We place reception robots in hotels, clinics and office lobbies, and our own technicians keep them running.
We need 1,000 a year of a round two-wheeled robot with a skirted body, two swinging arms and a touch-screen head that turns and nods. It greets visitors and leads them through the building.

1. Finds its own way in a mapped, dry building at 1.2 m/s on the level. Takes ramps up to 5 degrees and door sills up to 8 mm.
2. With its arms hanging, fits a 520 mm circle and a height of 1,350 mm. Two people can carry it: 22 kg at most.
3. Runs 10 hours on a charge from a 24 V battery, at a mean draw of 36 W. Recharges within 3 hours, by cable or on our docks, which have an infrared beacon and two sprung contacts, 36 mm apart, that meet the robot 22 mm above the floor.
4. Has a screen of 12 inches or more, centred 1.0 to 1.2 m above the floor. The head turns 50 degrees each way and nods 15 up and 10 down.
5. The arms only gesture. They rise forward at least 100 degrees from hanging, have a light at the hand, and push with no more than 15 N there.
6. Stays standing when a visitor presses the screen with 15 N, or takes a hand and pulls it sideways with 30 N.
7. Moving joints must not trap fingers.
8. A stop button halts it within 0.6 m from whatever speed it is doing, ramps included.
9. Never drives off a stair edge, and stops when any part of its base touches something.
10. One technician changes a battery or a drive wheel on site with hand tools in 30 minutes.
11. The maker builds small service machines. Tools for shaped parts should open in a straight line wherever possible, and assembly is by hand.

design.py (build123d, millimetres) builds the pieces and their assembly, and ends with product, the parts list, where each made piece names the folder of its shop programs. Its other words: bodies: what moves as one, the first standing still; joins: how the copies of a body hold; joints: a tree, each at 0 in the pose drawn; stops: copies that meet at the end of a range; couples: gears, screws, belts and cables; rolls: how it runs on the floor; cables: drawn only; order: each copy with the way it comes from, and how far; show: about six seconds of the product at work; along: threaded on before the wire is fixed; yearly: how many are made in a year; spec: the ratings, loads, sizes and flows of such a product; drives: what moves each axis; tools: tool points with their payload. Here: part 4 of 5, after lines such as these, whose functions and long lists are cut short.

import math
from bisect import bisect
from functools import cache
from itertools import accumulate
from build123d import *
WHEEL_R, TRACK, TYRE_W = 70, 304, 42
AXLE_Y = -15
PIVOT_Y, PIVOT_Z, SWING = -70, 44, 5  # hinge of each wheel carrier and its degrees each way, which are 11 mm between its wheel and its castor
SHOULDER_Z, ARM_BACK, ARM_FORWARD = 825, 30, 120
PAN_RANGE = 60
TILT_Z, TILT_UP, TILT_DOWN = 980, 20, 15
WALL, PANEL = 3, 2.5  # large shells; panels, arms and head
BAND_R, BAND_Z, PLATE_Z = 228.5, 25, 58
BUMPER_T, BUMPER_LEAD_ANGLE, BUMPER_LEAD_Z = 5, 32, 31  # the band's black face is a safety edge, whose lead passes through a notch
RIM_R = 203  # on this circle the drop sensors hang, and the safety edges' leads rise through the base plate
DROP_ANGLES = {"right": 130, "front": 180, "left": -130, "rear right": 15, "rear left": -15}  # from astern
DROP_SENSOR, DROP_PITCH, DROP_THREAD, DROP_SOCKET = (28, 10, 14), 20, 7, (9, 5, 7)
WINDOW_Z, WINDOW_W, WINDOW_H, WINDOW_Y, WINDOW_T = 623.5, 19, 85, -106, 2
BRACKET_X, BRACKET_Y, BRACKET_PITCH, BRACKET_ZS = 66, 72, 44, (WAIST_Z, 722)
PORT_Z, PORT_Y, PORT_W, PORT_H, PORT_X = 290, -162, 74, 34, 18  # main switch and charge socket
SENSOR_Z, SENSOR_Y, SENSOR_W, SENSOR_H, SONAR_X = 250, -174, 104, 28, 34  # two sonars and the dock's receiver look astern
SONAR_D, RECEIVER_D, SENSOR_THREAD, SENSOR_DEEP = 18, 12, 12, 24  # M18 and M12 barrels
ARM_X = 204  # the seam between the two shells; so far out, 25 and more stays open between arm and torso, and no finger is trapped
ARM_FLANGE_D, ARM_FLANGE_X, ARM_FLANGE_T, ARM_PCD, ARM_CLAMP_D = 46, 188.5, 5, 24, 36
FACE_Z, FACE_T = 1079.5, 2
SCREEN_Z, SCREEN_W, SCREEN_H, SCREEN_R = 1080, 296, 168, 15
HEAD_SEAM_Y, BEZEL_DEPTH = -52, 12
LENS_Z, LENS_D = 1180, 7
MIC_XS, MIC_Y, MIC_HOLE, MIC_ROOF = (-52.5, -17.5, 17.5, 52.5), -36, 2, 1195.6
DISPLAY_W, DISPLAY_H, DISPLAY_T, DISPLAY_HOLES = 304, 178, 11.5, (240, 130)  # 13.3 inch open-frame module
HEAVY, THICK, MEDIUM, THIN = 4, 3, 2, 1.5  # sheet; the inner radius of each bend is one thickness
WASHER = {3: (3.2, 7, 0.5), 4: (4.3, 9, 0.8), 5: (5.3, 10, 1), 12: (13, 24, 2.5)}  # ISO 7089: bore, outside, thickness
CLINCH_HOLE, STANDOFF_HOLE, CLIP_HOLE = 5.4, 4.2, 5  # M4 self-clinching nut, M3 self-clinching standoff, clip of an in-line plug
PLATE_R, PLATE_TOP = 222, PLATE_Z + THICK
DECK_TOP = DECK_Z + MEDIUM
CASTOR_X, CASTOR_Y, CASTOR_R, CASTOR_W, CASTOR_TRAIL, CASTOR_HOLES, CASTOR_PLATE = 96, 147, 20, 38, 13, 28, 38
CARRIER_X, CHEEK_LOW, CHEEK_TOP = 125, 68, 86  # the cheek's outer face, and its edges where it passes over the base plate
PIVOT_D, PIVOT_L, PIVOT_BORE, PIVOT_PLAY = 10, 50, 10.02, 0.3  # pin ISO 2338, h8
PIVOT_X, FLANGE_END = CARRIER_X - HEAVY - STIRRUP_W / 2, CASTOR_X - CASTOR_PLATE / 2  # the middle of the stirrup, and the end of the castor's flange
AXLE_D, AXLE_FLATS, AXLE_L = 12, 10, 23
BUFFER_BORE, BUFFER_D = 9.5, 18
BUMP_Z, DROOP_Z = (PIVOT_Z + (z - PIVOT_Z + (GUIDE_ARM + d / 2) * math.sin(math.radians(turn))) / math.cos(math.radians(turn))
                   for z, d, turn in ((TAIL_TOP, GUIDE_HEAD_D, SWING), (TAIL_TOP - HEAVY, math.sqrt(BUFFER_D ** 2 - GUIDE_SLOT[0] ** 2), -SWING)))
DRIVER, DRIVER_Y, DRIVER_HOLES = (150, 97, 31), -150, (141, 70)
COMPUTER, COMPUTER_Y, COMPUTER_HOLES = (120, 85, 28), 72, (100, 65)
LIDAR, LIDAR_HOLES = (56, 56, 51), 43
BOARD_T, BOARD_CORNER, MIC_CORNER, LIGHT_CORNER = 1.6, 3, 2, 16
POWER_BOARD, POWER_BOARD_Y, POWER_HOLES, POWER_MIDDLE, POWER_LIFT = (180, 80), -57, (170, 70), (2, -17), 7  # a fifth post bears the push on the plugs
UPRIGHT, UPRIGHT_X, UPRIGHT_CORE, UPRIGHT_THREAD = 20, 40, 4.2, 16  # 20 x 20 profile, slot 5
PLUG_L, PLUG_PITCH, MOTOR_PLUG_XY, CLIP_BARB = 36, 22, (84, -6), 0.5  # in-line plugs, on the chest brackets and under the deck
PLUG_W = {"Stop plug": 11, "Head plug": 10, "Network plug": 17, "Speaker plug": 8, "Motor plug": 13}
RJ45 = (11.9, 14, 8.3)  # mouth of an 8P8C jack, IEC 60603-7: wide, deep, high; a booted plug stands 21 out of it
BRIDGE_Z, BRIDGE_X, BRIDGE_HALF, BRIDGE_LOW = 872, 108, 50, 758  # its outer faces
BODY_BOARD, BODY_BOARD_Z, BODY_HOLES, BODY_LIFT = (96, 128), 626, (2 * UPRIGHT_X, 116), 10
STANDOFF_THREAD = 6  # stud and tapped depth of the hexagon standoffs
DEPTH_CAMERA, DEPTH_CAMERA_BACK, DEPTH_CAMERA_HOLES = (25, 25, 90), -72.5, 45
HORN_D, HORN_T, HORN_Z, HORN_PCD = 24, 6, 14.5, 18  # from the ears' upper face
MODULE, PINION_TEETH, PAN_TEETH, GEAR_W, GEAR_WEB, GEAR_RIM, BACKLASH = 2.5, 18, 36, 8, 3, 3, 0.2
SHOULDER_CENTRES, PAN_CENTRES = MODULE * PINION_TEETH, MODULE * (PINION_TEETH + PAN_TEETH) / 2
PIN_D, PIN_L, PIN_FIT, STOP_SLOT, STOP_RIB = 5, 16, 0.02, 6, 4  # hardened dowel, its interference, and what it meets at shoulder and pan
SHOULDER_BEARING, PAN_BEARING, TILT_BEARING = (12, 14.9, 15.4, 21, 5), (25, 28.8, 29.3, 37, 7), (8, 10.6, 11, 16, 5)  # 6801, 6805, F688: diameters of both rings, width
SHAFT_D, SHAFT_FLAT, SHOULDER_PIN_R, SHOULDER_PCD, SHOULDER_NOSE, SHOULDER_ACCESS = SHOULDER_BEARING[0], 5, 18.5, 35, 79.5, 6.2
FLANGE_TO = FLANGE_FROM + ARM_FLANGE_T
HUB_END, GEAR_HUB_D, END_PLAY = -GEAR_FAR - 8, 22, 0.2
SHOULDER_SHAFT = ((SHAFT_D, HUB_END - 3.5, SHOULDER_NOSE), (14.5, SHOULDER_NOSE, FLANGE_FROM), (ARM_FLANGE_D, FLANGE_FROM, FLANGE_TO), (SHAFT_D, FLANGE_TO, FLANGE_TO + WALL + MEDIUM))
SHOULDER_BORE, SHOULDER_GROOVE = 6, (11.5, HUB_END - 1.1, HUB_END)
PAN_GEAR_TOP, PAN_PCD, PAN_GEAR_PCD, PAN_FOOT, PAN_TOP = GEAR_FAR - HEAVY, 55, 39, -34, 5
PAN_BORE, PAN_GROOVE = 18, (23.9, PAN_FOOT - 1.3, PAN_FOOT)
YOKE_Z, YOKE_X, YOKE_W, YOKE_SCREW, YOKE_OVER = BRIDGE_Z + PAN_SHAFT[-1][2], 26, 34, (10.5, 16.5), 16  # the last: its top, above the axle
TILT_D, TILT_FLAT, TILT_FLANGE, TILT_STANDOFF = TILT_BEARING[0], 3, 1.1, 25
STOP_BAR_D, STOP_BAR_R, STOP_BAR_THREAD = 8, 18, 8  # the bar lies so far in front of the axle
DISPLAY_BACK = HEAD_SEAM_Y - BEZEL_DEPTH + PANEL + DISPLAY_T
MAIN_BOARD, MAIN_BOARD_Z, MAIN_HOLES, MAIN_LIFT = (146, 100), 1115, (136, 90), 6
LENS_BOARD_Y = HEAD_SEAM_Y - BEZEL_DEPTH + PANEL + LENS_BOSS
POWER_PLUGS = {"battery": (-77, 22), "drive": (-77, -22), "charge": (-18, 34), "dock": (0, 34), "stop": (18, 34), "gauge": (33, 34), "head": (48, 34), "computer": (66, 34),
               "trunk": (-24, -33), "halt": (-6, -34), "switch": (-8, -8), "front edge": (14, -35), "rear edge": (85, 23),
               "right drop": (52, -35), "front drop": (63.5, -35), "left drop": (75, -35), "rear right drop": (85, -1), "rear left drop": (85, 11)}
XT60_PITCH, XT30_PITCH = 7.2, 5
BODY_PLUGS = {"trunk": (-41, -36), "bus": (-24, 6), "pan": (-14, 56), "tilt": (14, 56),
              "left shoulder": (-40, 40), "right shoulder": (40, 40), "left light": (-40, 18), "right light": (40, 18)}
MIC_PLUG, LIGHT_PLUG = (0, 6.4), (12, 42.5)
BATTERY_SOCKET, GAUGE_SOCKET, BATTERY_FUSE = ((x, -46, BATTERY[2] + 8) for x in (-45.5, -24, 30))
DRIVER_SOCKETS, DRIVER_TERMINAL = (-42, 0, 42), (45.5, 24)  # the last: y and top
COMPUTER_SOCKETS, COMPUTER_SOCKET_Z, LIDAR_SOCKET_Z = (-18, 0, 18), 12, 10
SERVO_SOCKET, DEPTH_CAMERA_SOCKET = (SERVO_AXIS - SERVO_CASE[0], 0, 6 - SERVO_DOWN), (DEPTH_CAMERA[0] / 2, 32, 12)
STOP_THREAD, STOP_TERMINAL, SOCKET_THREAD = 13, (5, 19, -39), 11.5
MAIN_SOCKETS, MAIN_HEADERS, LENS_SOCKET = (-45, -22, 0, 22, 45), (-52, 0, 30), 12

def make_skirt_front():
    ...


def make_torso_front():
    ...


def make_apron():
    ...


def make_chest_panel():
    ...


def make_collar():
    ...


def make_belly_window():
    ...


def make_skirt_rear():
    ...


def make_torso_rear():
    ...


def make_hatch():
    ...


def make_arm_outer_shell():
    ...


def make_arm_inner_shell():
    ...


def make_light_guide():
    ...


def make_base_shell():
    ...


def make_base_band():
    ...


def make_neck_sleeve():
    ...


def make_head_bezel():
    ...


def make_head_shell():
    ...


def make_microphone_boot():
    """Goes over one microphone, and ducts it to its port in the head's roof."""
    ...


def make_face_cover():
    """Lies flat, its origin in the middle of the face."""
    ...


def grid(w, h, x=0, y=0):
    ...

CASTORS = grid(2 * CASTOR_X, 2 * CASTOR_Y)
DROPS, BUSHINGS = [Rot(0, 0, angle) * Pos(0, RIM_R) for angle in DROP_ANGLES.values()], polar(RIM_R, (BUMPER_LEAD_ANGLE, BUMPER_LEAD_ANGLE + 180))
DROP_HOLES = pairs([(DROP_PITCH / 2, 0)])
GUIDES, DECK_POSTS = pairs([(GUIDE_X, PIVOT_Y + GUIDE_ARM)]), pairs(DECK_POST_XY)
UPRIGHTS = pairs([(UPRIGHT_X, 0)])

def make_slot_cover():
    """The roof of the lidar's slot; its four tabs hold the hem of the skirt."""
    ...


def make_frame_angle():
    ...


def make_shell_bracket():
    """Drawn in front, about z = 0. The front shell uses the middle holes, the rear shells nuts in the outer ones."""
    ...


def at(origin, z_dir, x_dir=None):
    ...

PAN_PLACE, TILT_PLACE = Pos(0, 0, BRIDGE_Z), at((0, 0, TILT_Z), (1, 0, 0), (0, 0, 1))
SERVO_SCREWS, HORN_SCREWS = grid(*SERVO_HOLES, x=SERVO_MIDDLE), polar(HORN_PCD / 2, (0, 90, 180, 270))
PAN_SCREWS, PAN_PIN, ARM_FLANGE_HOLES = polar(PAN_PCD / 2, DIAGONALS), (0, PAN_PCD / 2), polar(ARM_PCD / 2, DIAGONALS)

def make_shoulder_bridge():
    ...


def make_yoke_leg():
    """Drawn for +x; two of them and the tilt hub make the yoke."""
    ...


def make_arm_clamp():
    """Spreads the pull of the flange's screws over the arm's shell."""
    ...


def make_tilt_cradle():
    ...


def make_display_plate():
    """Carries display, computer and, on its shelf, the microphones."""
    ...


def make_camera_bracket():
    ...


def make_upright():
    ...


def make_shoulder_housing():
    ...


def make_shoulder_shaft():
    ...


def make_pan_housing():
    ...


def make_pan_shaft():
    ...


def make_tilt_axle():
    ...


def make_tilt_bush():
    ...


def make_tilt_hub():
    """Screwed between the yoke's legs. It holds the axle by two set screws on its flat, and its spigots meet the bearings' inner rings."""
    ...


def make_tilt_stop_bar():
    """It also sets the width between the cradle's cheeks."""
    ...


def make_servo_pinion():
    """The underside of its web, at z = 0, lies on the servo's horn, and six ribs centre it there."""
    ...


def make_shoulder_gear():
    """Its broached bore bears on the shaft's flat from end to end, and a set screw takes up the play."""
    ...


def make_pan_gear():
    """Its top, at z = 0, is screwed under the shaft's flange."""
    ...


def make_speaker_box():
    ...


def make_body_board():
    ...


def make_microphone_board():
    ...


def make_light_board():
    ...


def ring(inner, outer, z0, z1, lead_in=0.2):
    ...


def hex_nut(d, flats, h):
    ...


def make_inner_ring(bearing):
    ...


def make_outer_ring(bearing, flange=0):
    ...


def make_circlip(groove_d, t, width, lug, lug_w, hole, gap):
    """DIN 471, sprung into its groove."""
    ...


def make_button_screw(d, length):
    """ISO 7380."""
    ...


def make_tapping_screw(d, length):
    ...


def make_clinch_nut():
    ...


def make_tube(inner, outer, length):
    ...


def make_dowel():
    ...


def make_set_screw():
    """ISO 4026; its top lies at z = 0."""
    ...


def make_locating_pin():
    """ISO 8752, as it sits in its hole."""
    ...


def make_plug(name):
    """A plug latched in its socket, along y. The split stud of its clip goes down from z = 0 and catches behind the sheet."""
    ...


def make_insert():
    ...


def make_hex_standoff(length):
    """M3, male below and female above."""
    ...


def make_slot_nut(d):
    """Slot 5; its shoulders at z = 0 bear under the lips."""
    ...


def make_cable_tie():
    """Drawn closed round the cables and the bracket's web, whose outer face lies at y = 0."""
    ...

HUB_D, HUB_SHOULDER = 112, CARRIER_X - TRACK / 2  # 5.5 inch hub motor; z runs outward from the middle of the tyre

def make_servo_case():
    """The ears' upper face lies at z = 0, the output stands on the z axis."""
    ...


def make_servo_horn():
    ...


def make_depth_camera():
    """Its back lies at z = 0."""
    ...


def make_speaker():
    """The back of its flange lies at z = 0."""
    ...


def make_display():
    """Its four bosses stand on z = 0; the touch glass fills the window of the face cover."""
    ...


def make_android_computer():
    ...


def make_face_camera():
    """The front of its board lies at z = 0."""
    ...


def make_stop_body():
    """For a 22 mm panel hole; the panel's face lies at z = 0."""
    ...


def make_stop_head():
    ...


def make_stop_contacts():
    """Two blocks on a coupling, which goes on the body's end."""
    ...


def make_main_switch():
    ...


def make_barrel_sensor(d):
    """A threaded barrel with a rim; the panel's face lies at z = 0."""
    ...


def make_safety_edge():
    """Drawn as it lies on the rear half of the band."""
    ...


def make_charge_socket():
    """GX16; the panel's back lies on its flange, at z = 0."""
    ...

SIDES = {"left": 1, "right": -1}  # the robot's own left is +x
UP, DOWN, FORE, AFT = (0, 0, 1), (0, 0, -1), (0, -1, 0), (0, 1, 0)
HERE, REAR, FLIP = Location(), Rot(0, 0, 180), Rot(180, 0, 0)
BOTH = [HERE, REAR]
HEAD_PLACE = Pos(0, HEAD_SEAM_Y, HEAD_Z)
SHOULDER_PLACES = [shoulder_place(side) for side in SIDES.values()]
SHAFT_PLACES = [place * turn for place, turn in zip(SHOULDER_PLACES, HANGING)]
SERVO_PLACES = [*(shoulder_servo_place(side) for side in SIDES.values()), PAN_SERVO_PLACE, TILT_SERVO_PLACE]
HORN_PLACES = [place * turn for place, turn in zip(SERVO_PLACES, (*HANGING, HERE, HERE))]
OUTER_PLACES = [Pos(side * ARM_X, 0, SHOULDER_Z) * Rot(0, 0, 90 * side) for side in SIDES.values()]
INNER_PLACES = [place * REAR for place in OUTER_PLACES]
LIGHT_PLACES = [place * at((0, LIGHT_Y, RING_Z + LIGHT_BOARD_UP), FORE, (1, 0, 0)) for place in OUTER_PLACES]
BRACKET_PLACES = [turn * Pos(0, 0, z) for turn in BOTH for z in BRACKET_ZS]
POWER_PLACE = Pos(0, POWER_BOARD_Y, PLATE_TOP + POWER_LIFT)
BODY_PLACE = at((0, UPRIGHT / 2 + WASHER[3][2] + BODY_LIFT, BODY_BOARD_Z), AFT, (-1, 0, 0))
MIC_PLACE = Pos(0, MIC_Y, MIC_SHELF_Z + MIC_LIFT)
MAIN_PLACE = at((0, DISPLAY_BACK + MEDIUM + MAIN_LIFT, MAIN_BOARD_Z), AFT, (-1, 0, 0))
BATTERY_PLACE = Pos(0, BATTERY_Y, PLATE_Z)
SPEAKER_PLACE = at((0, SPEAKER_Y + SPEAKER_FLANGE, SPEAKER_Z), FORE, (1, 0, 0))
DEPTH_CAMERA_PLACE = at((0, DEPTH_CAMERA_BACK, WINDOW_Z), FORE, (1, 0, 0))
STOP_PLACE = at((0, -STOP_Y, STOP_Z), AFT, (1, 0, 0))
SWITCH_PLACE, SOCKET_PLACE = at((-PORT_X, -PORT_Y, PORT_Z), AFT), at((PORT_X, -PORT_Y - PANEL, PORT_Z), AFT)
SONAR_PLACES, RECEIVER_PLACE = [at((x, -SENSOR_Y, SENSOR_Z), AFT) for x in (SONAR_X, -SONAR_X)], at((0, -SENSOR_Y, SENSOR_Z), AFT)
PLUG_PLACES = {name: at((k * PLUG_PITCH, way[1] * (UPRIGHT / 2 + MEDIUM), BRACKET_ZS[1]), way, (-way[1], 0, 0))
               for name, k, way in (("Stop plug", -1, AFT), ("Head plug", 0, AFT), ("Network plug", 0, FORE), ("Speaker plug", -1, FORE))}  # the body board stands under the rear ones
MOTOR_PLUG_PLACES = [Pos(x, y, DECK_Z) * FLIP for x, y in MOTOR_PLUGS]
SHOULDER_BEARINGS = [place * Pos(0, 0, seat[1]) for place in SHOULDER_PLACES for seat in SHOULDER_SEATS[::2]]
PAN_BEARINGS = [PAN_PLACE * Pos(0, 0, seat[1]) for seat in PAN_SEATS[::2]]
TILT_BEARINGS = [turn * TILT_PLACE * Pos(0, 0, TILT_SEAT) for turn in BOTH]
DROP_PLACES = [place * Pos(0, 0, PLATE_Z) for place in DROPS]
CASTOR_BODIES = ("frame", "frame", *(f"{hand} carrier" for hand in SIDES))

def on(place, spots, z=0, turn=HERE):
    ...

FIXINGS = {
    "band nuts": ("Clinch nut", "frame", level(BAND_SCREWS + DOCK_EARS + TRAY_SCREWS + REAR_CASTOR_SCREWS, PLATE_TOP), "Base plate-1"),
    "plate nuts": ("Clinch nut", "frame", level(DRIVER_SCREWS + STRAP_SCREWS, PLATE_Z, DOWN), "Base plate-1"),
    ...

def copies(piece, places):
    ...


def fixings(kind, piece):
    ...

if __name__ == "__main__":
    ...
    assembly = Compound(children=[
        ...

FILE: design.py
        *copies(make_base_band(), BOTH),  # Base band
        *copies(make_safety_edge(), BOTH),  # Safety edge
        HERE * make_base_shell(),  # Base shell-1
        HERE * make_slot_cover(),  # Slot cover-1
        *copies(make_upright(), [Pos(x, y) for x, y in UPRIGHTS]),  # Upright
        *copies(make_frame_angle(), BOTH),  # Frame angle
        *copies(make_shell_bracket(), BRACKET_PLACES),  # Shell bracket
        Pos(0, -UPRIGHT / 2 - MEDIUM, BRACKET_ZS[0]) * make_cable_tie(),  # Cable tie-1
        *copies(make_plug("Motor plug"), MOTOR_PLUG_PLACES),  # Motor plug
        PLUG_PLACES["Stop plug"] * make_plug("Stop plug"),  # Stop plug-1
        PLUG_PLACES["Head plug"] * make_plug("Head plug"),  # Head plug-1
        PLUG_PLACES["Network plug"] * make_plug("Network plug"),  # Network plug-1
        PLUG_PLACES["Speaker plug"] * make_plug("Speaker plug"),  # Speaker plug-1
        BODY_PLACE * make_body_board(),  # Body board-1
        HERE * make_shoulder_bridge(),  # Shoulder bridge-1
        *copies(make_servo_case(), SERVO_PLACES),  # Servo case
        *copies(make_servo_horn(), HORN_PLACES),  # Servo horn
        *copies(make_servo_pinion(), [place * Pos(0, 0, HORN_Z) for place in HORN_PLACES[:3]]),  # Servo pinion
        *copies(make_shoulder_housing(), SHOULDER_PLACES),  # Shoulder housing
        *copies(make_outer_ring(SHOULDER_BEARING), SHOULDER_BEARINGS),  # Shoulder bearing outer
        *copies(make_inner_ring(SHOULDER_BEARING), SHOULDER_BEARINGS),  # Shoulder bearing inner
        *copies(make_dowel(), [*(place * Pos(SHOULDER_PIN_R, 0, SHOULDER_NOSE + ARM_FLANGE_T - PIN_L) for place in SHOULDER_PLACES), PAN_PLACE * Pos(*PAN_PIN, PAN_GEAR_TOP - GEAR_WEB - 0.5 - PIN_L)]),  # Stop pin
        *copies(make_shoulder_shaft(), SHAFT_PLACES),  # Shoulder shaft
        *copies(make_shoulder_gear(), SHAFT_PLACES),  # Shoulder gear
        *copies(make_circlip(SHOULDER_GROOVE[0], 1, 1.8, 3.3, 3.4, 1.7, 3.3), [place * Pos(0, 0, HUB_END - 1) for place in SHAFT_PLACES]),  # Shoulder circlip
        *copies(make_arm_inner_shell(), INNER_PLACES),  # Arm inner shell
        *copies(make_arm_clamp(), [place * Pos(0, 0, FLANGE_TO + WALL) for place in SHAFT_PLACES]),  # Arm clamp
        *copies(make_arm_outer_shell(), OUTER_PLACES),  # Arm outer shell
        *copies(make_light_guide(), OUTER_PLACES),  # Light guide
        *copies(make_light_board(), LIGHT_PLACES),  # Light board
        PAN_PLACE * make_pan_housing(),  # Pan housing-1
        *copies(make_outer_ring(PAN_BEARING), PAN_BEARINGS),  # Pan bearing outer
        *copies(make_inner_ring(PAN_BEARING), PAN_BEARINGS),  # Pan bearing inner
        PAN_PLACE * make_pan_shaft(),  # Pan shaft-1
        PAN_PLACE * Pos(0, 0, PAN_GEAR_TOP) * make_pan_gear(),  # Pan gear-1
        PAN_PLACE * Pos(0, 0, PAN_FOOT - 1.2) * make_circlip(PAN_GROOVE[0], 1.2, 3, 4.4, 4, 2, 4.2),  # Pan circlip-1
        *copies(make_yoke_leg(), BOTH),  # Yoke leg
        HERE * make_neck_sleeve(),  # Neck sleeve-1
        TILT_PLACE * make_tilt_axle(),  # Tilt axle-1
        TILT_PLACE * make_tilt_bush(),  # Tilt bush-1
        TILT_PLACE * make_tilt_hub(),  # Tilt hub-1
        *copies(make_outer_ring(TILT_BEARING, TILT_FLANGE), TILT_BEARINGS),  # Tilt bearing outer
        *copies(make_inner_ring(TILT_BEARING), TILT_BEARINGS),  # Tilt bearing inner
        HERE * make_tilt_cradle(),  # Tilt cradle-1
        TILT_PLACE * Pos(0, STOP_BAR_R) * make_tilt_stop_bar(),  # Tilt stop bar-1
        HERE * make_display_plate(),  # Display plate-1
        at((0, DISPLAY_BACK, SCREEN_Z), FORE, (1, 0, 0)) * make_display(),  # Touch display-1
        MAIN_PLACE * make_android_computer(),  # Android computer-1
        MIC_PLACE * make_microphone_board(),  # Microphone board-1
        *copies(make_microphone_boot(), on(MIC_PLACE, [(x, 0) for x in MIC_XS], BOARD_T)),  # Microphone boot
        at((0, LENS_BOARD_Y, LENS_Z), FORE, (1, 0, 0)) * make_face_camera(),  # Face camera-1
        HEAD_PLACE * make_head_bezel(),  # Head bezel-1
        at((0, HEAD_SEAM_Y - BEZEL_DEPTH, FACE_Z), FORE, (1, 0, 0)) * make_face_cover(),  # Face cover-1
        HEAD_PLACE * REAR * make_head_shell(),  # Head shell-1
        HERE * make_torso_front(),  # Torso front-1
        HERE * make_skirt_front(),  # Skirt front-1
        HERE * make_apron(),  # Apron-1
        HERE * make_chest_panel(),  # Chest panel-1
        HERE * make_collar(),  # Collar-1
        at((0, WINDOW_Y, WINDOW_Z), FORE, (1, 0, 0)) * make_belly_window(),  # Belly window-1
        SPEAKER_PLACE * make_speaker(),  # Speaker-1
        SPEAKER_PLACE * make_speaker_box(),  # Speaker box-1
        DEPTH_CAMERA_PLACE * make_depth_camera(),  # Depth camera-1
        HERE * make_camera_bracket(),  # Camera bracket-1
        REAR * make_skirt_rear(),  # Skirt rear-1
        REAR * make_torso_rear(),  # Torso rear-1
        REAR * make_hatch(),  # Hatch-1
        STOP_PLACE * make_stop_body(),  # Stop button body-1
        STOP_PLACE * make_stop_head(),  # Stop button head-1
        STOP_PLACE * Pos(0, 0, -WALL) * FLIP * ring(22, 29, 0, 6),  # Stop button nut-1
        STOP_PLACE * make_stop_contacts(),  # Stop button contacts-1
        SWITCH_PLACE * make_main_switch(),  # Main switch-1
        SWITCH_PLACE * Pos(0, 0, -PANEL) * FLIP * hex_nut(20, 23, 3),  # Main switch nut-1
        SOCKET_PLACE * make_charge_socket(),  # Charge socket-1
        SOCKET_PLACE * Pos(0, 0, PANEL) * hex_nut(16, 18, 2),  # Charge socket nut-1
        *copies(make_barrel_sensor(SONAR_D), SONAR_PLACES),  # Rear sonar
        *copies(hex_nut(SONAR_D, 22, 4), [place * Pos(0, 0, -PANEL) * FLIP for place in SONAR_PLACES]),  # Rear sonar nut
        RECEIVER_PLACE * make_barrel_sensor(RECEIVER_D),  # Dock receiver-1
        RECEIVER_PLACE * Pos(0, 0, -PANEL) * FLIP * hex_nut(RECEIVER_D, 17, 4),  # Dock receiver nut-1
        *fixings("Screw M3x6", make_button_screw(3, 6)),  # Screw M3x6
        *fixings("Screw M3x8", make_button_screw(3, 8)),  # Screw M3x8
        *fixings("Screw M3x10", make_button_screw(3, 10)),  # Screw M3x10
        *fixings("Screw M4x8", make_button_screw(4, 8)),  # Screw M4x8
        *fixings("Screw M4x20", make_button_screw(4, 20)),  # Screw M4x20
        *fixings("Screw M5x12", make_button_screw(5, 12)),  # Screw M5x12
        *fixings("Screw M5x16", make_button_screw(5, 16)),  # Screw M5x16
        *fixings("Tapping screw 2.2x6.5", make_tapping_screw(2.2, 6.5)),  # Tapping screw 2.2x6.5
        *fixings("Tapping screw 2.5x12", make_tapping_screw(2.5, 12)),  # Tapping screw 2.5x12
        *fixings("Tapping screw 2.5x20", make_tapping_screw(2.5, 20)),  # Tapping screw 2.5x20
        *fixings("Tapping screw 3.5x9.5", make_tapping_screw(3.5, 9.5)),  # Tapping screw 3.5x9.5
        *fixings("Tapping screw 3.5x13", make_tapping_screw(3.5, 13)),  # Tapping screw 3.5x13
        *fixings("Washer M3", make_tube(*WASHER[3])),  # Washer M3
        *fixings("Washer M4", make_tube(*WASHER[4])),  # Washer M4
        *fixings("Set screw", make_set_screw()),  # Set screw
        *fixings("Locating pin", make_locating_pin()),  # Locating pin
        *fixings("Clinch nut", make_clinch_nut()),  # Clinch nut
        *fixings("Clinch standoff short", make_tube(3, STANDOFF_HOLE, MEDIUM + MAIN_LIFT)),  # Clinch standoff short
        *fixings("Clinch standoff long", make_tube(3, STANDOFF_HOLE, THICK + POWER_LIFT)),  # Clinch standoff long
        *fixings("Board standoff", make_hex_standoff(BODY_LIFT)),  # Board standoff
        *fixings("Servo standoff", make_hex_standoff(TILT_STANDOFF)),  # Servo standoff
        *fixings("Slot nut M3", make_slot_nut(3)),  # Slot nut M3
        *fixings("Slot nut M4", make_slot_nut(4)),  # Slot nut M4
        *fixings("Insert M3", make_insert()),  # Insert M3
    ])


# ================================================================ the product
def named(piece, *numbers):
    return [f"{piece}-{number}" for number in numbers]


def fixed(what):
    """The names of the fasteners that fix this."""
    rows = list(FIXINGS)
    kind, first = FIXINGS[what][0], 1
    first += sum(len(FIXINGS[row][2]) for row in rows[:rows.index(what)] if FIXINGS[row][0] == kind)
    return named(kind, *range(first, first + len(FIXINGS[what][2])))


def put(names, way=None, travel=40):
    names = [names] if isinstance(names, str) else names
    return {"put": names, "from": list(way), "travel": travel} if way else {"put": names}


def led(names, *moves):
    """The moves lead from their place outward."""
    return {"put": names, "path": [list(move) for move in moves]}


def fit(what, travel=22, back=1):
    """Steps that bring these fasteners in along their axes."""
    ways = {}
    for name, place in zip(fixed(what), FIXINGS[what][2]):
        ways.setdefault(tuple(round(back * part, 3) + 0 for part in Plane(place).z_dir), []).append(name)
    return [put(names, way, travel) for way, names in ways.items()]


def group(name, steps, way, travel):
    return [{"group": name, "steps": steps}, put("@" + name, way, travel)]


def bearing(kind, number):
    return [f"{kind} bearing outer-{number}", f"{kind} bearing inner-{number}"]


def made(name, material, finish):
    return {name: {"folder": name.lower().replace(" ", "_"), "material": material, "finish": finish}}


def bought(what, material, finish, grams, threads=None):
    return {"bought": what, "material": material, "finish": finish, "grams": grams, **({"threads": threads} if threads else {})}


def thread(d, pitch, spots, z0, z1, male=False):
    return [{"male": male, "d": d, "pitch": pitch, "from": [x, y, z0], "to": [x, y, z1]} for x, y in spots]


CENTRE = [(0, 0)]
WHITE, BLACK = "white plastic", "#1c1c1e plastic"
HUB_MOTOR = "brushless hub motor 5.5 inch, 24 V 100 W, 3 N m rated, 9 N m peak, Hall sensors and 1024-line encoder, solid tyre 140 x 42"
SERVO = "serial bus servo 12 V, steel gears 345:1, 1.6 N m rated, 4.9 N m stall, 12-bit magnetic output encoder, steel horn"
CASTOR = "wide-tread twin swivel castor, 40 wheels, 58 high, 38 mm plate with 4.5 holes on 28, 25 kg"
STOP = "emergency stop switch for a 22.3 hole, latching 40 mm mushroom, two NC blocks, 24 V 3 A"
SONAR, RECEIVER = "ultrasonic distance sensor M18, 0.03 to 2 m, 5 V 0.1 W, with nut", "infrared dock receiver M12, three sectors, 5 V 0.05 W, with nut"
SWITCH, SOCKET = "round rocker switch 20 mm, 24 V DC 20 A, with nut", "GX16 2-pin panel socket 7 A, with nut"
TILT_BALLS = "flanged ball bearing F688-2RS 8 x 16 x 5"

PIECES = {
    **{name: entry for material, finish, names in (
        ("ABS", WHITE, ("Base shell", "Skirt front", "Skirt rear", "Torso rear", "Apron", "Collar", "Hatch", "Arm inner shell", "Arm outer shell", "Head bezel", "Head shell")),
        ("ABS", BLACK, ("Base band", "Torso front", "Chest panel", "Speaker box", "Dock block")),
        ("ABS", "#c8c8ca plastic", ("Neck sleeve",)),
        ("PC", "#35e6e0 plastic", ("Light guide",)),
        ("acrylic", BLACK, ("Face cover", "Belly window")),
        ("acetal (POM)", "#e8e4d8 plastic", ("Servo pinion", "Pan gear")),
        ("rubber EPDM", "black rubber", ("Microphone boot",)),
        ("aluminium 5052-H32", "aluminium", ("Base plate", "Deck", "Battery tray", "Battery strap", "Frame angle", "Shell bracket", "Shoulder bridge",
                                             "Yoke leg", "Tilt cradle", "Display plate", "Camera bracket", "Arm clamp")),
        ("aluminium 5052-H32", "black anodised aluminium", ("Slot cover",)),
        ("aluminium 6063-T6", "aluminium", ("Upright",)),
        ("aluminium 6061-T6", "aluminium", ("Deck post", "Guide post", "Slot post", "Pivot block", "Shoulder shaft", "Pan housing", "Pan shaft", "Tilt hub", "Tilt stop bar")),
        ("aluminium 6061-T6", "black anodised aluminium", ("Shoulder housing", "Shoulder gear")),
        ("stainless steel 303", "stainless steel", ("Tilt axle", "Tilt bush")),
        ("mild steel S235", "zinc steel", ("Wheel carrier left", "Wheel carrier right")),
        ("brass C360", "nickel", ("Dock contact",)),
        ("FR4", "green plastic", ("Power board", "Body board", "Microphone board", "Light board")),
    ) for each in names for name, entry in made(each, material, finish).items()},
    "Hub motor stator": bought(HUB_MOTOR, "steel", "steel", 760, thread(AXLE_D, 1.25, CENTRE, HUB_SHOULDER - AXLE_L, HUB_SHOULDER - 1, True)),
    "Hub motor rotor": bought(HUB_MOTOR, "aluminium", "dark grey paint", 520),
    "Tyre": bought(HUB_MOTOR, "rubber", "black rubber", 240),
    "Axle washer": {"bought": "ISO7089 M12"},
    "Axle nut": {"bought": "ISO10511 M12x1.25"},
    "Contact nut": {"bought": "ISO4032 M5"},
    "Contact washer": {"bought": "ISO7089 M5"},
    "Spring washer": bought("spring lock washer M5, DIN 127 B, 5.1 x 9.2 x 1.2", "zinc steel", "zinc steel", 0.4),
    "Ring terminal": bought("bare ring terminal 4 mm2, M5", "copper, tinned", "tin", 1.5),
    "Guide bush": bought("flanged plain bush 10 x 12 x 7, flange 18, plastic", "filled pa6 with solid lubricant", "dark grey plastic", 0.56),
    "Pivot pin": {"bought": f"ISO2338 {PIVOT_D}x{PIVOT_L}"},
    "Rubber buffer": bought(f"rubber sleeve {BUFFER_BORE} x {BUFFER_D}, cut {DROOP_Z - PLATE_TOP:.1f} long", "rubber", "black rubber", 8),
    "Castor plate": bought(CASTOR, "zinc steel", "zinc steel", 44),
    "Castor hood": bought(CASTOR, "pa6", "black plastic", 20),
    "Castor wheels": bought(CASTOR, "pa6", "#77777a plastic", 36),
    "Battery": bought("lithium-ion battery pack 7S6P, 25.2 V 15 Ah, with protection board, gauge, thermistor and 30 A blade fuse", "lithium cells in shrink sleeve", "blue plastic", 2150),
    "Battery pad": bought("self-adhesive foam pad 120 x 36 x 6", "foam", "black foam", 2),
    "Motor driver": bought("dual hub motor servo driver 24 V 2 x 15 A, CAN, with its own logic supply and a stop input that brakes on the windings", "aluminium", "black anodised aluminium", 400),
    "Navigation computer": bought("fanless navigation computer with inertial unit, 12 V 8 W", "aluminium", "dark grey paint", 300, thread(3, 0.5, grid(*COMPUTER_HOLES), 0, 8)),
    "Lidar": bought("360 degree time-of-flight lidar, 40 m, 5 V 2 W", "PC", "black plastic", 105, thread(3, 0.5, grid(LIDAR_HOLES, LIDAR_HOLES), 0, 8)),
    "Grommet": {**bought("rubber grommet for a 35 mm hole, 35 x 28, 2 mm panel", "rubber", "black rubber", 5.3), "flexible": True},
    "Snap bushing": bought("nylon snap bushing for an 11 mm hole, bore 8, panel to 3.2", "pa66", "black plastic", 0.4),
    "Drop sensor": bought("infrared drop sensor, floor at 20 to 70 mm, open collector, 5 V 0.1 W", "ABS", "black plastic", 5, thread(3, 0.5, DROP_HOLES, 0, -DROP_THREAD)),
    "Safety edge": bought("flat pressure-sensitive safety edge 33 x 5, 700 long, self-adhesive, 20 N, with 8k2 end resistor and 2-core lead, 3.3 V", "rubber EPDM", "#1c1c1e rubber", 120),
    "Cable tie": bought("nylon cable tie 4.8 wide, 220 N, cut flush", "pa66", "natural white nylon", 0.6),
    **{name: bought(f"{what}, with push-in clip", "pa66", "black plastic", grams) for name, what, grams in (
        ("Stop plug", "keyed in-line plug and socket, 4 poles 3 A", 4), ("Head plug", "keyed in-line plug and socket, 2 poles 8 A", 4), ("Network plug", "in-line RJ45 coupler", 9),
        ("Speaker plug", "keyed in-line plug and socket, 2 poles 3 A", 2), ("Motor plug", "keyed in-line hub motor plug and socket, 3 poles 20 A and 8 signal poles", 12))},
    "Locating pin": bought("slotted spring pin ISO 8752 4 x 24, heavy duty, 11.24 kN", "spring steel", "oiled spring steel", 1.4),
    "Servo case": bought(SERVO, "aluminium", "black anodised aluminium", 66),
    "Servo horn": bought(SERVO, "steel", "steel", 18, thread(3, 0.5, HORN_SCREWS, HORN_Z, HORN_Z - HORN_T)),
    **{f"{kind} bearing {part}": {"bought": name} for kind, name in (("Shoulder", "BEARING 6801"), ("Pan", "BEARING 6805")) for part in ("outer", "inner")},
    "Tilt bearing outer": bought(TILT_BALLS, "steel", "steel", 3),
    "Tilt bearing inner": bought(TILT_BALLS, "steel", "steel", 1.5),
    "Stop pin": bought("hardened dowel pin 5 m6 x 16, steel, ISO 8734", "hardened steel, 60 HRC", "ground steel", 2.5),
    "Shoulder circlip": {**bought("shaft circlip DIN 471 12 x 1, groove 11.5 x 1.1", "spring steel", "blackened spring steel", 0.5), "flexible": True},
    "Pan circlip": {**bought("shaft circlip DIN 471 25 x 1.2, groove 23.9 x 1.3", "spring steel", "blackened spring steel", 1.8), "flexible": True},

    "Touch display": bought("13.3 inch open-frame touch display 1920 x 1080, eDP and USB touch, 12 V 5 W", "glass", "#050507 plastic", 560, thread(3, 0.5, grid(*DISPLAY_HOLES), 0, 7)),
    "Android computer": bought("Android single-board computer with audio amplifier and Wi-Fi, 12 V 8 W", "FR4", "#1d5c3a plastic", 150),
    "Face camera": bought("USB camera module 2 megapixel, 5 V 0.5 W", "FR4", "black plastic", 3),
    "Depth camera": bought("USB depth camera 90 x 25 x 25, 5 V 2 W", "aluminium", "dark grey paint", 72, thread(3, 0.5, [(0, end * DEPTH_CAMERA_HOLES / 2) for end in (1, -1)], 0, 6)),
    "Speaker": bought("2.5 inch speech loudspeaker, square frame, 4 ohm 5 W", "steel", "black paint", 150),
    "Stop button body": bought(STOP, "pa6", "yellow plastic", 14, thread(22, 1.5, CENTRE, -STOP_THREAD, 0, True)),
    "Stop button head": bought(STOP, "pa6", "red plastic", 14),
    "Stop button nut": bought(STOP, "pa6", "grey plastic", 4, thread(22, 1.5, CENTRE, 0, 6)),
    "Stop button contacts": bought(STOP, "pa6", "grey plastic", 28),
    "Main switch": bought(SWITCH, "pa6", "black plastic", 8, thread(20, 1, CENTRE, -12, 0, True)),
    "Main switch nut": bought(SWITCH, "pa6", "black plastic", 1, thread(20, 1, CENTRE, 0, 3)),
    "Charge socket": bought(SOCKET, "zinc", "nickel", 12, thread(16, 1, CENTRE, 0, SOCKET_THREAD, True)),
    "Charge socket nut": bought(SOCKET, "brass", "nickel", 1.4, thread(16, 1, CENTRE, 0, 2)),
    **{name: entry for piece, what, d, grams in (("Rear sonar", SONAR, SONAR_D, 12), ("Dock receiver", RECEIVER, RECEIVER_D, 5)) for name, entry in (
        (piece, bought(what, "pa6", "black plastic", grams, thread(d, 1, CENTRE, -SENSOR_THREAD, 0, True))), (f"{piece} nut", bought(what, "pa6", "black plastic", 1, thread(d, 1, CENTRE, 0, 4))))},
    **{f"Screw {size}": {"bought": f"ISO7380 {size}"} for size in ("M3x6", "M3x8", "M3x10", "M4x8", "M4x20", "M5x12", "M5x16")},
    **{f"Tapping screw {size}": {"bought": f"TAPPING {size}"} for size in ("2.2x6.5", "2.5x12", "2.5x20", "3.5x9.5", "3.5x13")},
    **{f"Washer M{d}": {"bought": f"ISO7089 M{d}"} for d in (3, 4)},
    "Set screw": {"bought": "ISO4026 M4x6"},
    "Clinch nut": {"bought": "CLINCH M4"},
    "Clinch standoff short": {"bought": "STANDOFF M3x8"},
    "Clinch standoff long": {"bought": "STANDOFF M3x10"},
    "Insert M3": {"bought": "INSERT M3x6"},
    **{name: bought(f"male-female hexagon standoff M3 x {length} + 6, 5.5 across flats, brass", "brass", "brass", 0.2 * length,
                    thread(3, 0.5, CENTRE, 0, -STANDOFF_THREAD, True) + thread(3, 0.5, CENTRE, length, length - STANDOFF_THREAD))
       for name, length in (("Board standoff", BODY_LIFT), ("Servo standoff", TILT_STANDOFF))},
    **{f"Slot nut M{d}": bought(f"T-slot nut for profile, slot 5, M{d}, drop-in with ball, steel", "mild steel", "zinc steel", 2.4, thread(d, pitch, CENTRE, 0.8, -3.7))
       for d, pitch in ((3, 0.5), (4, 0.7))},
}

BOOTS = named("Microphone boot", 1, 2, 3, 4)
BODIES = {"frame": ["Base plate-1"]}
JOINS = [[name, row[3], "press"] for what, row in FIXINGS.items() if len(row) > 3 for name in fixed(what)]
JOINTS, COUPLES, DRIVES, STOPS = [], [], [], []


def hinge(name, parent, child, point, axis, span=None):
    JOINTS.append({"name": name, "type": "hinge", "on": parent, "moves": child, "at": list(point), "axis": list(axis), **({"range": list(span)} if span else {})})


def drive(joint, by, rated, peak, speed):
    DRIVES.append({"joint": joint, "by": by, "rated": rated, "peak": peak, "speed": speed, "brake": False})


for n, (hand, side) in enumerate(SIDES.items(), 1):
    rings, carrier = (2 * n - 1, 2 * n), f"Wheel carrier {hand}-1"
    BODIES[f"{hand} carrier"] = [carrier, *named("Guide bush", *rings), f"Castor plate-{n + 2}", *(f"{piece}-{n}" for piece in ("Hub motor stator", "Axle washer", "Axle nut"))]
    BODIES[f"{hand} wheel"] = [f"Hub motor rotor-{n}", f"Tyre-{n}"]
    BODIES[f"{hand} pinion"] = [f"Servo horn-{n}", f"Servo pinion-{n}"]
    BODIES[f"{hand} arm"] = named("Shoulder bearing inner", *rings) + [f"{piece}-{n}" for piece in (
        "Shoulder shaft", "Shoulder gear", "Shoulder circlip", "Arm clamp", "Arm inner shell", "Arm outer shell", "Light guide", "Light board")]
    JOINS += [[name, carrier, "press"] for name in named("Guide bush", *rings)]
    JOINS += [[f"Rubber buffer-{n}", f"Guide post-{n}", "press"], [f"Motor plug-{n}", "Deck-1", "snap"], [f"Snap bushing-{n}", "Base plate-1", "snap"]]
    JOINS += [[name, f"Shoulder housing-{n}", "press"] for name in (f"Stop pin-{n}", *named("Shoulder bearing outer", *rings))]
    hinge(f"{hand} suspension", "frame", f"{hand} carrier", (side * PIVOT_X, PIVOT_Y, PIVOT_Z), (1, 0, 0), (-SWING, SWING))
    JOINTS[-1]["lifted"] = True
    STOPS += [{"joint": f"{hand} suspension", "at": turn, "between": [carrier, f"{stop}-{n}"]} for turn, stop in ((SWING, "Guide post"), (-SWING, "Rubber buffer"))]
    hinge(f"{hand} wheel", f"{hand} carrier", f"{hand} wheel", (side * TRACK / 2, AXLE_Y, WHEEL_R), (1, 0, 0))
    hinge(f"{hand} shoulder", "frame", f"{hand} arm", (side * ARM_FLANGE_X, 0, SHOULDER_Z), (-1, 0, 0), (-ARM_BACK, ARM_FORWARD))
    hinge(f"{hand} pinion", "frame", f"{hand} pinion", (side * BRIDGE_X, 0, SHOULDER_Z - SHOULDER_CENTRES), (-1, 0, 0))
    COUPLES.append({"follows": f"{hand} pinion", "drive": f"{hand} shoulder", "ratio": -1, "between": [f"Servo pinion-{n}", f"Shoulder gear-{n}"]})
    drive(f"{hand} wheel", [f"Hub motor stator-{n}", f"Hub motor rotor-{n}"], 3, 9, round(math.degrees(1200 / WHEEL_R)))  # 1.2 m/s
    drive(f"{hand} shoulder", [f"Servo case-{n}", f"Servo horn-{n}"], 1.5, 2, 90)  # the current is limited, so that a child can hold the arm

for n, ((x, y), body) in enumerate(zip(CASTORS, CASTOR_BODIES), 1):
    BODIES[f"castor {n}"], BODIES[f"castor wheel {n}"] = [f"Castor hood-{n}"], [f"Castor wheels-{n}"]
    hinge(f"castor {n}", body, f"castor {n}", (x, y, PLATE_Z - 9), UP)
    hinge(f"castor wheel {n}", f"castor {n}", f"castor wheel {n}", (x, y + CASTOR_TRAIL, CASTOR_R), (1, 0, 0))

BODIES["pan pinion"] = ["Servo horn-3", "Servo pinion-3"]
BODIES["neck"] = ["Pan shaft-1", "Pan gear-1", "Pan circlip-1", "Neck sleeve-1", "Tilt axle-1", "Tilt bush-1", "Tilt hub-1", "Servo horn-4",
                  *(name for piece in ("Pan bearing inner", "Yoke leg", "Tilt bearing inner") for name in named(piece, 1, 2))]
BODIES["head"] = ["Tilt cradle-1", "Tilt stop bar-1", *named("Tilt bearing outer", 1, 2), "Servo case-4", "Display plate-1", "Touch display-1", "Android computer-1", "Microphone board-1",
                  *BOOTS, "Face camera-1", "Head bezel-1", "Face cover-1", "Head shell-1"]
BODIES["stop button"] = ["Stop button head-1"]
for what, row in FIXINGS.items():
    BODIES[row[1]] += fixed(what)
JOINS += [[f"{kind} bearing outer-{k}", seat, "press"] for k in (1, 2) for kind, seat in (("Pan", "Pan housing-1"), ("Tilt", "Tilt cradle-1"))]
JOINS += [["Stop pin-3", "Pan housing-1", "press"], ["Pan circlip-1", "Pan shaft-1", "snap"], ["Cable tie-1", "Shell bracket-1", "tie"]]
JOINS += [[f"{name} plug-1", f"Shell bracket-{n}", "snap"] for name, n in (("Speaker", 2), ("Network", 2), ("Stop", 4), ("Head", 4))]
JOINS += [["Face cover-1", "Head bezel-1", "glue"], ["Belly window-1", "Torso front-1", "glue"], ["Battery pad-1", "Battery-1", "glue"], *([boot, "Microphone board-1", "glue"] for boot in BOOTS)]
JOINS += [[f"Safety edge-{n}", f"Base band-{n}", "glue"] for n in (1, 2)]
hinge("head pan", "frame", "neck", (0, 0, BRIDGE_Z), UP, (-PAN_RANGE, PAN_RANGE))
hinge("pan pinion", "frame", "pan pinion", (PAN_CENTRES, 0, BRIDGE_Z), UP)
hinge("head tilt", "neck", "head", (0, 0, TILT_Z), (-1, 0, 0), (-TILT_DOWN, TILT_UP))
JOINTS.append({"name": "stop button", "type": "slide", "on": "frame", "moves": "stop button", "at": list(STOP_PLACE.position), "axis": list(FORE), "range": [0, 5]})
COUPLES.append({"follows": "pan pinion", "drive": "head pan", "ratio": -PAN_TEETH / PINION_TEETH, "between": ["Servo pinion-3", "Pan gear-1"]})
drive("head pan", ["Servo case-3", "Servo horn-3"], 3, 4, 60)
drive("head tilt", ["Servo case-4", "Servo horn-4"], 1.6, 3, 40)


# ---------------------------------------------------------------- order of assembly
# Service, with the robot laid on its back: battery with its main fuse, wheels and castors come out from below; a motor's plug is reached through the battery's window.
# The body board's plugs and the stop button's are reached through the hatch, and the drives with the rear shells off. The power board's fuses reset themselves.
# With both skirts off, slot cover and base shell slide up the uprights and bare driver, power board, lidar and computer.
def rocker(n, hand, side):
    """The stirrup goes down through the wheel's bay and slides in under the base plate; then the block slides into it, and the pin through both."""
    out, inward = (side, 0, 0), (-side, 0, 0)
    return [{"group": f"{hand} carrier", "steps": [put(f"Wheel carrier {hand}-1"), put(f"Guide bush-{2 * n - 1}", out, 15), put(f"Guide bush-{2 * n}", inward, 15)]},
            led([f"@{hand} carrier"], (0, 0, 3.5), (45 * side, 0, 0), (0, 0, 70)), put(f"Pivot block-{n}", AFT, 45), put(f"Pivot pin-{n}", inward, 55),
            put(f"Rubber buffer-{n}", inward, 25), put(f"Guide post-{n}", UP, 50)]


def wheel(n, inward):
    """Its nut is on the axle, slack, when it goes up into the fork."""
    return group(f"wheel {n}", [put([f"Hub motor stator-{n}", f"Hub motor rotor-{n}", f"Tyre-{n}"]), put(f"Axle washer-{n}", inward), put(f"Axle nut-{n}", inward)], DOWN, 125)


def castor(n):
    """For the driver to reach its rear screws, it is swivelled half a turn."""
    return [put([f"Castor plate-{n}", f"Castor hood-{n}", f"Castor wheels-{n}"], DOWN, 60), *fit(f"castor {n}, front", 60), led(fixed(f"castor {n}, rear"), (0, 0, -9.5), (0, 30, 0), (0, 0, -50))]


def band(n, out):
    return group(f"band {n}", [put(f"Base band-{n}"), put(f"Safety edge-{n}", out, 240)], out, 240)


def mast(n, hand, side):
    """An upright gets its nuts, from the lowest up, and its pins on the bench; then it goes down through the deck."""
    nuts = [(place.position.Z, name) for what, row in FIXINGS.items() if row[0].startswith("Slot nut") for name, place in zip(fixed(what), row[2]) if side * place.position.X > 0]
    return group(f"{hand} mast", [put(f"Upright-{n}"), *(put(name, UP, round(BRIDGE_Z + 10 - z)) for z, name in sorted(nuts)), *fit(f"{hand} pins", 30)], UP, 120)


def shoulder_drive(n, hand, out):
    inward = (-out[0], 0, 0)
    return [*group(f"shoulder housing {n}", [put(f"Shoulder housing-{n}"), put(bearing("Shoulder", 2 * n - 1), inward, 15), put(bearing("Shoulder", 2 * n), out, 15),
                                             put(f"Stop pin-{n}", out, 20)], out, 30),
            *group(f"shoulder servo {n}", [put([f"Servo case-{n}", f"Servo horn-{n}"]), put(f"Servo pinion-{n}", inward, 20), *fit(f"{hand} pinion")], DOWN, 50)]


def arm(n, hand, out):
    inward = (-out[0], 0, 0)
    hand_shell = [put(f"Arm outer shell-{n}"), put(f"Light guide-{n}", inward), put(f"Light board-{n}", inward), *fit(f"{hand} light", 30)]
    steps = [put(f"Arm inner shell-{n}"), put(f"Shoulder shaft-{n}", inward, 20), put(f"Arm clamp-{n}", out, 25), *fit(f"{hand} flange"), *group(f"{hand} outer shell", hand_shell, out, 30), *fit(f"{hand} shells", 65)]
    return [*group(f"{hand} arm", steps, out, 120), put(f"Shoulder gear-{n}", inward, 30), put(f"Shoulder circlip-{n}", inward, 10), *fit(f"{hand} gear", 10)]


LEFT, RIGHT = (1, 0, 0), (-1, 0, 0)
ORDER = [
    put("Base plate-1"), *fit("band nuts"), *fit("plate nuts"), *fit("power standoffs", back=-1),
    *rocker(1, "left", 1), *rocker(2, "right", -1), *fit("pivot blocks"), *fit("pivot pins"),
    *group("dock", [put("Dock block-1"), put(named("Dock contact", 1, 2), DOWN, 20),
                    *(put(named(piece, 1, 2), UP) for piece in ("Contact washer", "Ring terminal", "Spring washer", "Contact nut"))], DOWN, 20), *fit("dock block"),
    put("Motor driver-1", UP), *fit("driver"), put("Power board-1", UP), *fit("power board"),
    put(named("Drop sensor", *range(1, len(DROPS) + 1)), DOWN), *fit("drop sensors"), put(named("Snap bushing", 1, 2), UP, 15), *wheel(1, RIGHT), *wheel(2, LEFT),
    put(named("Deck post", *range(1, len(DECK_POSTS) + 1)), UP), *fit("post feet"), put("Battery strap-1", UP, 120), *fit("battery strap"),
    *group("deck", [put("Deck-1"), *fit("deck nuts"), put(named("Grommet", 1, 2, 3), UP, 10), put(named("Motor plug", 1, 2), DOWN, 10), put("Lidar-1", UP), *fit("lidar"),
                    put("Navigation computer-1", UP), *fit("computer"), put(named("Slot post", 1, 2, 3), UP), *fit("slot posts")], UP, 60), *fit("deck"),
    *mast(1, "left", 1), *mast(2, "right", -1), *fit("upright feet"), put(named("Frame angle", 1, 2), UP), *fit("angles"),
    *(step for n in range(1, 5) for step in castor(n)), *band(1, AFT), *band(2, FORE), *fit("band", 40), put("Base shell-1", UP, 830),
    *group("slot cover", [put("Slot cover-1"), *fit("cover nuts")], UP, 670), *fit("slot cover"),
    put(named("Shell bracket", 1, 2), FORE), *fit("front washers"), *fit("front brackets"), put(["Speaker plug-1", "Network plug-1"], FORE, 10),
    *group("bridge", [
        put("Shoulder bridge-1"), *shoulder_drive(1, "left", LEFT), *shoulder_drive(2, "right", RIGHT), *fit("shoulder housings", 90), *fit("shoulder servos"),
        *arm(1, "left", LEFT), *arm(2, "right", RIGHT),
        *group("pan housing", [put("Pan housing-1"), put(bearing("Pan", 1), DOWN, 15), put(bearing("Pan", 2), UP, 15), put("Stop pin-3", UP, 20)], UP, 45), *fit("pan housing"),
        led(["Servo case-3", "Servo horn-3"], (0, 0, -20), (0, 110, 0)), *fit("pan servo")], UP, 380), *fit("bridge"), put("Servo pinion-3", UP), *fit("pan pinion"),
    *group("pan shaft", [put("Pan shaft-1"), put("Pan gear-1", DOWN, 60), *fit("pan gear")], UP, 60), put("Pan circlip-1", DOWN, 15),
    put(named("Yoke leg", 1, 2), UP), *fit("yoke"), put("Neck sleeve-1", UP, 120), *fit("sleeve"), put("Tilt hub-1", UP), *fit("tilt hub"),
    {"group": "cradle", "steps": [put("Tilt cradle-1"), put(bearing("Tilt", 1), RIGHT, 15), put(bearing("Tilt", 2), LEFT, 15), put("Tilt stop bar-1", UP), *fit("stop bar"), *fit("tilt standoffs")]},
    led(["@cradle"], (0, -5, 0), (0, 0, 50)),
    *group("tilt drive", [put(["Servo case-4", "Servo horn-4"]), put("Tilt axle-1", RIGHT, 20), *fit("horn", 12)], LEFT, 110), *fit("tilt servo"), put("Tilt bush-1", RIGHT, 20), *fit("axle", 30), *fit("tilt set screws"),
    *group("face", [
        put("Head bezel-1"), put("Face cover-1", FORE), put("Face camera-1", AFT), *fit("face camera"),
        *group("screen", [put("Display plate-1"), *fit("cradle nuts"), *fit("computer standoffs", back=-1), *fit("microphone standoffs", back=-1), put("Microphone board-1", UP), *fit("microphones"),
                          put(BOOTS, UP, 10), put("Touch display-1", FORE), *fit("display"), put("Android computer-1", AFT), *fit("android")], AFT, 50), *fit("display plate")], FORE, 60), *fit("cradle"),
    put("Head shell-1", AFT, 130), *fit("head shell", 90),
    {"put": ["Cable tie-1"], "in_place": "tied"},
    *group("front", [
        put("Torso front-1"), put("Skirt front-1", AFT, 220), *fit("lap"), put("Belly window-1", FORE), put("Apron-1", FORE, 130), put("Chest panel-1", FORE, 130), put("Collar-1", FORE, 130), *fit("panels"),
        put("Speaker-1", AFT), put("Speaker box-1", AFT, 50), *fit("speaker"),
        *group("depth camera", [put("Camera bracket-1"), put("Depth camera-1", FORE), *fit("depth camera")], AFT, 40), *fit("camera bracket")], FORE, 240), *fit("front shells", 200),
    *fit("board washers"), *fit("board standoffs"), put("Body board-1", AFT), *fit("body board"),
    *group("waist bracket", [put("Shell bracket-3"), *fit("waist nuts")], AFT, 40), *group("chest bracket", [put("Shell bracket-4"), *fit("chest nuts")], AFT, 40), *fit("rear washers"), *fit("rear brackets"),
    put(["Stop plug-1", "Head plug-1"], AFT, 10),
    *group("rear skirt", [put("Skirt rear-1"), put("Main switch-1", AFT, 60), put("Main switch nut-1", FORE), put("Charge socket-1", FORE), put("Charge socket nut-1", AFT),
                          put([*named("Rear sonar", 1, 2), "Dock receiver-1"], AFT, 50), put([*named("Rear sonar nut", 1, 2), "Dock receiver nut-1"], FORE)], AFT, 240),
    *group("back", [put("Torso rear-1"), *fit("hatch inserts"), put(["Stop button body-1", "Stop button head-1"], AFT, 60), put("Stop button nut-1", FORE, 50),
                    put("Stop button contacts-1", FORE)], AFT, 140),
    *fit("rear shells", 60), *fit("torso top", 80), put("Hatch-1", AFT), *fit("hatch"),
    *group("battery", [put("Battery tray-1"), put("Battery-1", UP), put("Battery pad-1", UP)], DOWN, 120), *fit("battery tray"),
]


# ---------------------------------------------------------------- cables
def lead(d, *way, colour="black"):
    """A cable along straight runs, bent at four diameters where they are long enough. A name in the way is the body that carries it from there on."""
    body, corners = "frame", []
    for item in way:
        if isinstance(item, str):
            body = item
        else:
            corners.append((body, Vector(item)))
    runs = [b - a for (_, a), (_, b) in zip(corners, corners[1:])]
    wanted = [0, *(4 * d * math.tan(math.radians(a.get_angle(b)) / 2) for a, b in zip(runs, runs[1:])), 0]
    room = [min(1, (run.length - 0.5) / (a + b + 1e-9)) for run, a, b in zip(runs, wanted, wanted[1:])]
    points = [(*corners[0], runs[0])]
    for k, (body, corner) in enumerate(corners[1:-1], 1):
        cut = wanted[k] * min(room[k - 1], room[k])
        points += [(body, corner + run.normalized() * (sign * cut), run) for sign, run in ((-1, runs[k - 1]), (1, runs[k]))[:1 + (cut > 0.1)]]
    points.append((*corners[-1], runs[-1]))
    return {"d": d, "finish": f"{colour} rubber", "through": [[body, [round(v, 2) for v in point], [round(v, 3) for v in run.normalized()]] for body, point, run in points]}


def pair(d, apart, *way):
    """A red and a black lead, each so far to one side of the way."""
    return [lead(d, *(item if isinstance(item, str) else Vector(item) + Vector(apart) * side for item in way), colour=colour) for side, colour in ((1, "red"), (-1, "black"))]


def spot(place, *point):
    return (place * Pos(*point)).position


def plugged(place, point, run):
    """A plug on a board, and the straight run that leaves it."""
    return [spot(place, *point, BOARD_T), spot(place, *point, BOARD_T + run)]


def from_power(plug, run):
    return plugged(POWER_PLACE, POWER_PLUGS[plug], run)


def from_body(plug, run):
    return plugged(BODY_PLACE, BODY_PLUGS[plug], run)


def to_driver(x, run):
    y, top = DRIVER_TERMINAL
    return [(x, DRIVER_Y + y, PLATE_TOP + top + rise) for rise in (run, 0)]


def from_computer(x, y, out):
    """out: the straight run that leaves the socket."""
    mouth = Vector(x, COMPUTER_Y + y, DECK_TOP + COMPUTER_SOCKET_Z)
    return [mouth - Vector(out).normalized() * 7, mouth + out]


def to_servo(place, run):
    return [spot(place * Pos(SERVO_SOCKET), x, 0, 0) for x in (-run, 4)]


def up_the_neck(x, y, behind_axle):
    """Through the pan shaft, where the cable twists, and in a bow behind the tilt axle."""
    return [(x, y, BRIDGE_Z + PAN_FOOT - 36), "neck", (x, y, YOKE_Z + 22), (*behind_axle, TILT_Z - 22), "head", (*behind_axle, TILT_Z + 22)]


def to_android(k):
    return [spot(MAIN_PLACE, MAIN_SOCKETS[k], 1 - MAIN_BOARD[1] / 2 - run, BOARD_T + 6) for run in (22, 0)]


def to_header(k, run):
    return [spot(MAIN_PLACE, MAIN_HEADERS[k], MAIN_BOARD[1] / 2 - 2 + rise, BOARD_T + 3) for rise in (run, 0)]


def plug_end(place, name, end, run):
    """An end of an in-line plug, and the straight run that leaves it; end is 1 for its upper or front end."""
    return [spot(place, 0, end * (PLUG_L / 2 + out), PLUG_W[name] / 2) for out in (-RJ45[1] if name == "Network plug" else 0, run)]


def from_plug(name, end, run):
    return plug_end(PLUG_PLACES[name], name, end, run)


def astern(place, x):
    """From a sensor in the rear skirt to the computer, with a loop that lets the skirt stand off by 150."""
    back = spot(place, 0, 0, -SENSOR_DEEP)
    return lead(3, back, (back.X, 60, SENSOR_Z), (x, 60, 206), (x, COMPUTER_Y - FRONT_SOCKET + 14, 206), *from_computer(x, -FRONT_SOCKET, (0, 14, 0))[::-1])


def to_power(plug, z, foot, *turns):
    """Up from a place on the base plate's rim, level over driver or battery by those turns, and down onto the power board."""
    socket = from_power(plug, 0)[0]
    return [*((x, y, z) for x, y in (foot, *turns, (socket.X, socket.Y))), socket]


def drop_lead(name, z, *turns):
    socket = spot(DROP_PLACES[list(DROP_ANGLES).index(name)], 0, 0, 2)
    return lead(3, socket, *to_power(f"{name} drop", z, (socket.X, socket.Y), *turns), colour="grey")


def edge_lead(name, foot, z, *turns):
    """From the back of a safety edge, through the band's notch and the bushing."""
    back = Vector(*foot) * ((BAND_R - BUMPER_T) / RIM_R)
    return lead(3, (back.X, back.Y, BUMPER_LEAD_Z), (*foot, BUMPER_LEAD_Z), *to_power(f"{name} edge", z, foot, *turns), colour="yellow")


def side_leads(n, hand, side):
    """Hub motor, shoulder servo and hand light."""
    axle_end, shaft_end, light = CARRIER_X - AXLE_L, BRIDGE_X + SHOULDER_SHAFT[0][1], spot(LIGHT_PLACES[n], *LIGHT_PLUG, BOARD_T + 2.5)
    return [
        lead(6, *to_driver(side * DRIVER_SOCKETS[-1], 52)[::-1], *plug_end(MOTOR_PLUG_PLACES[n], "Motor plug", 1, 50)[::-1]),
        lead(6, *plug_end(MOTOR_PLUG_PLACES[n], "Motor plug", -1, 28), (side * 80, 40, 100), (side * 77, AXLE_Y, WHEEL_R),
             f"{hand} carrier", *((side * (axle_end + run), AXLE_Y, WHEEL_R) for run in (-2, 14))),
        lead(3, *from_body(f"{hand} shoulder", 24), (side * 84, 46, 676), (side * 108, 46, 742), *to_servo(SERVO_PLACES[n], 15)),
        lead(3, *from_body(f"{hand} light", 24), (side * 66, 40, 668), (side * 66, 22, 790), (side * 66, 0, SHOULDER_Z), (side * shaft_end, 0, SHOULDER_Z),  # two cores in a sheath
             f"{hand} arm", (side * (ARM_X - 6), 0, SHOULDER_Z), (side * (ARM_X + 8), 0, SHOULDER_Z), (light.X, light.Y, SHOULDER_Z - 30), light)]


BATTERY_LEAD, GAUGE_LEAD, FRONT_SOCKET = spot(BATTERY_PLACE, *BATTERY_SOCKET), spot(BATTERY_PLACE, *GAUGE_SOCKET), -COMPUTER[1] / 2
TIED_Y, STOP_LEAD_X, NETWORK_X, HEAD_LEAD_X = 2.6 - UPRIGHT / 2, -5.8, 5.6, 0.6  # where the trunk lies in its tie
TOUCH_Y = to_android(0)[0].Y
POLES = ((1, "red"), (-1, "black"))
OVER_DRIVER, OVER_BATTERY = 104, 143  # heights at which the leads from the rim run in
# Rails:
#   battery  25.2 V, 30 A fuse on the pack, XT60 and 2 x 4 mm2; charge socket and dock contacts feed it through an ideal diode each and a 9 A fuse, 7 A
#   drive    battery through the 30 A relays K1 and K2 in series; K1 closes first, then K3 fills the capacitors through 10 ohm for 0.2 s at most, then K2 takes over
#   wheels   drive, 21 A at peak on a low battery: XT60 and 2 x 4 mm2 to the motor driver
#   servos   drive through a 7 A fuse: trunk to the body board, whose two converters give 12 V 5 A each,
#            one for pan and left arm (3.5 A at peak), one for tilt and right arm (4.4 A); each feeds a hand light, 55 mA, through a 100 mA fuse
#   logic    battery through a 3 A fuse and the main switch: relay coils, the driver's logic, and a converter on the power board, 12 V 4 A,
#            with one cable to the navigation computer and one up the neck to the Android computer
#   sensors  5 V 1 A: the drop sensors, and through the navigation computer lidar, rear sonars and dock receiver
# Loads and inputs:
#   hub motors, with Hall sensors and encoders: motor driver, one cable each into the axle; the driver hangs on the computer's CAN bus
#   shoulder, pan and tilt servos, with their encoders: servo bus of the body board, one 3-core lead each; at peak 1.7 A for each shoulder and the pan, 2.6 A for the tilt
#   hand lights: two transistors on the body board, one sheathed 2-core lead each through the shoulder shafts
#   stop button: behind a 0.5 A fuse, one contact in the coil of K1, the other in those of K2 and K3; wheels and servos lose power and the computers stay on.
#            The power board's controller switches each of the three coils by a transistor of its own. After a reset on the screen it proves K1 open
#            by the dead link behind it, closes K1 alone and proves K2 and K3 open by the drive rail, which must not rise; only then it goes on
#   braking: the button's first contact also holds the driver's stop input. Without it the driver brakes on the windings with 1 N m a wheel, and then keeps them shorted:
#            1.5 m/s2 and 0.49 m from full speed, or 0.4 m down 5 degrees, where it keeps to 0.7 m/s; with the main switch off the wheels roll free
#   five drop sensors and two safety edges: an input each of the power board's controller, one lead each; a broken lead reads as a trip.
#            The controller stops the wheels by CAN, without the computer, and allows only the way back. Head-on, the sensors lead the castors by 36 mm and more;
#            astern, within 0.3 m of anything seen ahead, and over floor that the depth camera has not yet seen, the robot keeps to 0.2 m/s and stops in 20 mm
#   dock and charger present, the pack's gauge and thermistor: the power board's controller, on the computer's CAN bus; it bars driving while the charger is in
#   display, its touch controller, face camera, depth camera, microphones and speaker: Android computer, which a network cable joins to the navigation computer
CABLES = [
    *pair(4.2, (XT60_PITCH / 2, 0, 0), BATTERY_LEAD, BATTERY_LEAD + (0, 0, 18), (-64, 14, 156), *from_power("battery", 86)[::-1]),
    lead(3, GAUGE_LEAD, GAUGE_LEAD + (0, 0, 16), (-20, 14, 154), (20, -20, 154), *from_power("gauge", 84)[::-1], colour="grey"),
    *(lead(4.2, *(point + (side * XT60_PITCH / 2, 0, 0) for point in from_power("drive", 42 - 3 * side)), *to_driver(side * XT60_PITCH / 2 - 8, 27 - 3 * side), colour=colour) for side, colour in POLES),
    lead(3, *from_power("halt", 34), *to_driver(7, 20), colour="yellow"),
    # these two have a loop that lets the rear skirt stand off by 150
    lead(5.5, *from_power("switch", 42), (-7, 5, 122), (-7, 5, 245), (-PORT_X, 34, 385), (-PORT_X, 92, 385), *(spot(SWITCH_PLACE, 0, 0, z) for z in (-70, -24)), colour="red"),
    lead(4.5, *from_power("charge", 22), (5, 7, 104), (5, 7, 245), (8, 34, 385), (PORT_X, 92, 385), *(spot(SOCKET_PLACE, 0, 0, z) for z in (-68, -10))),
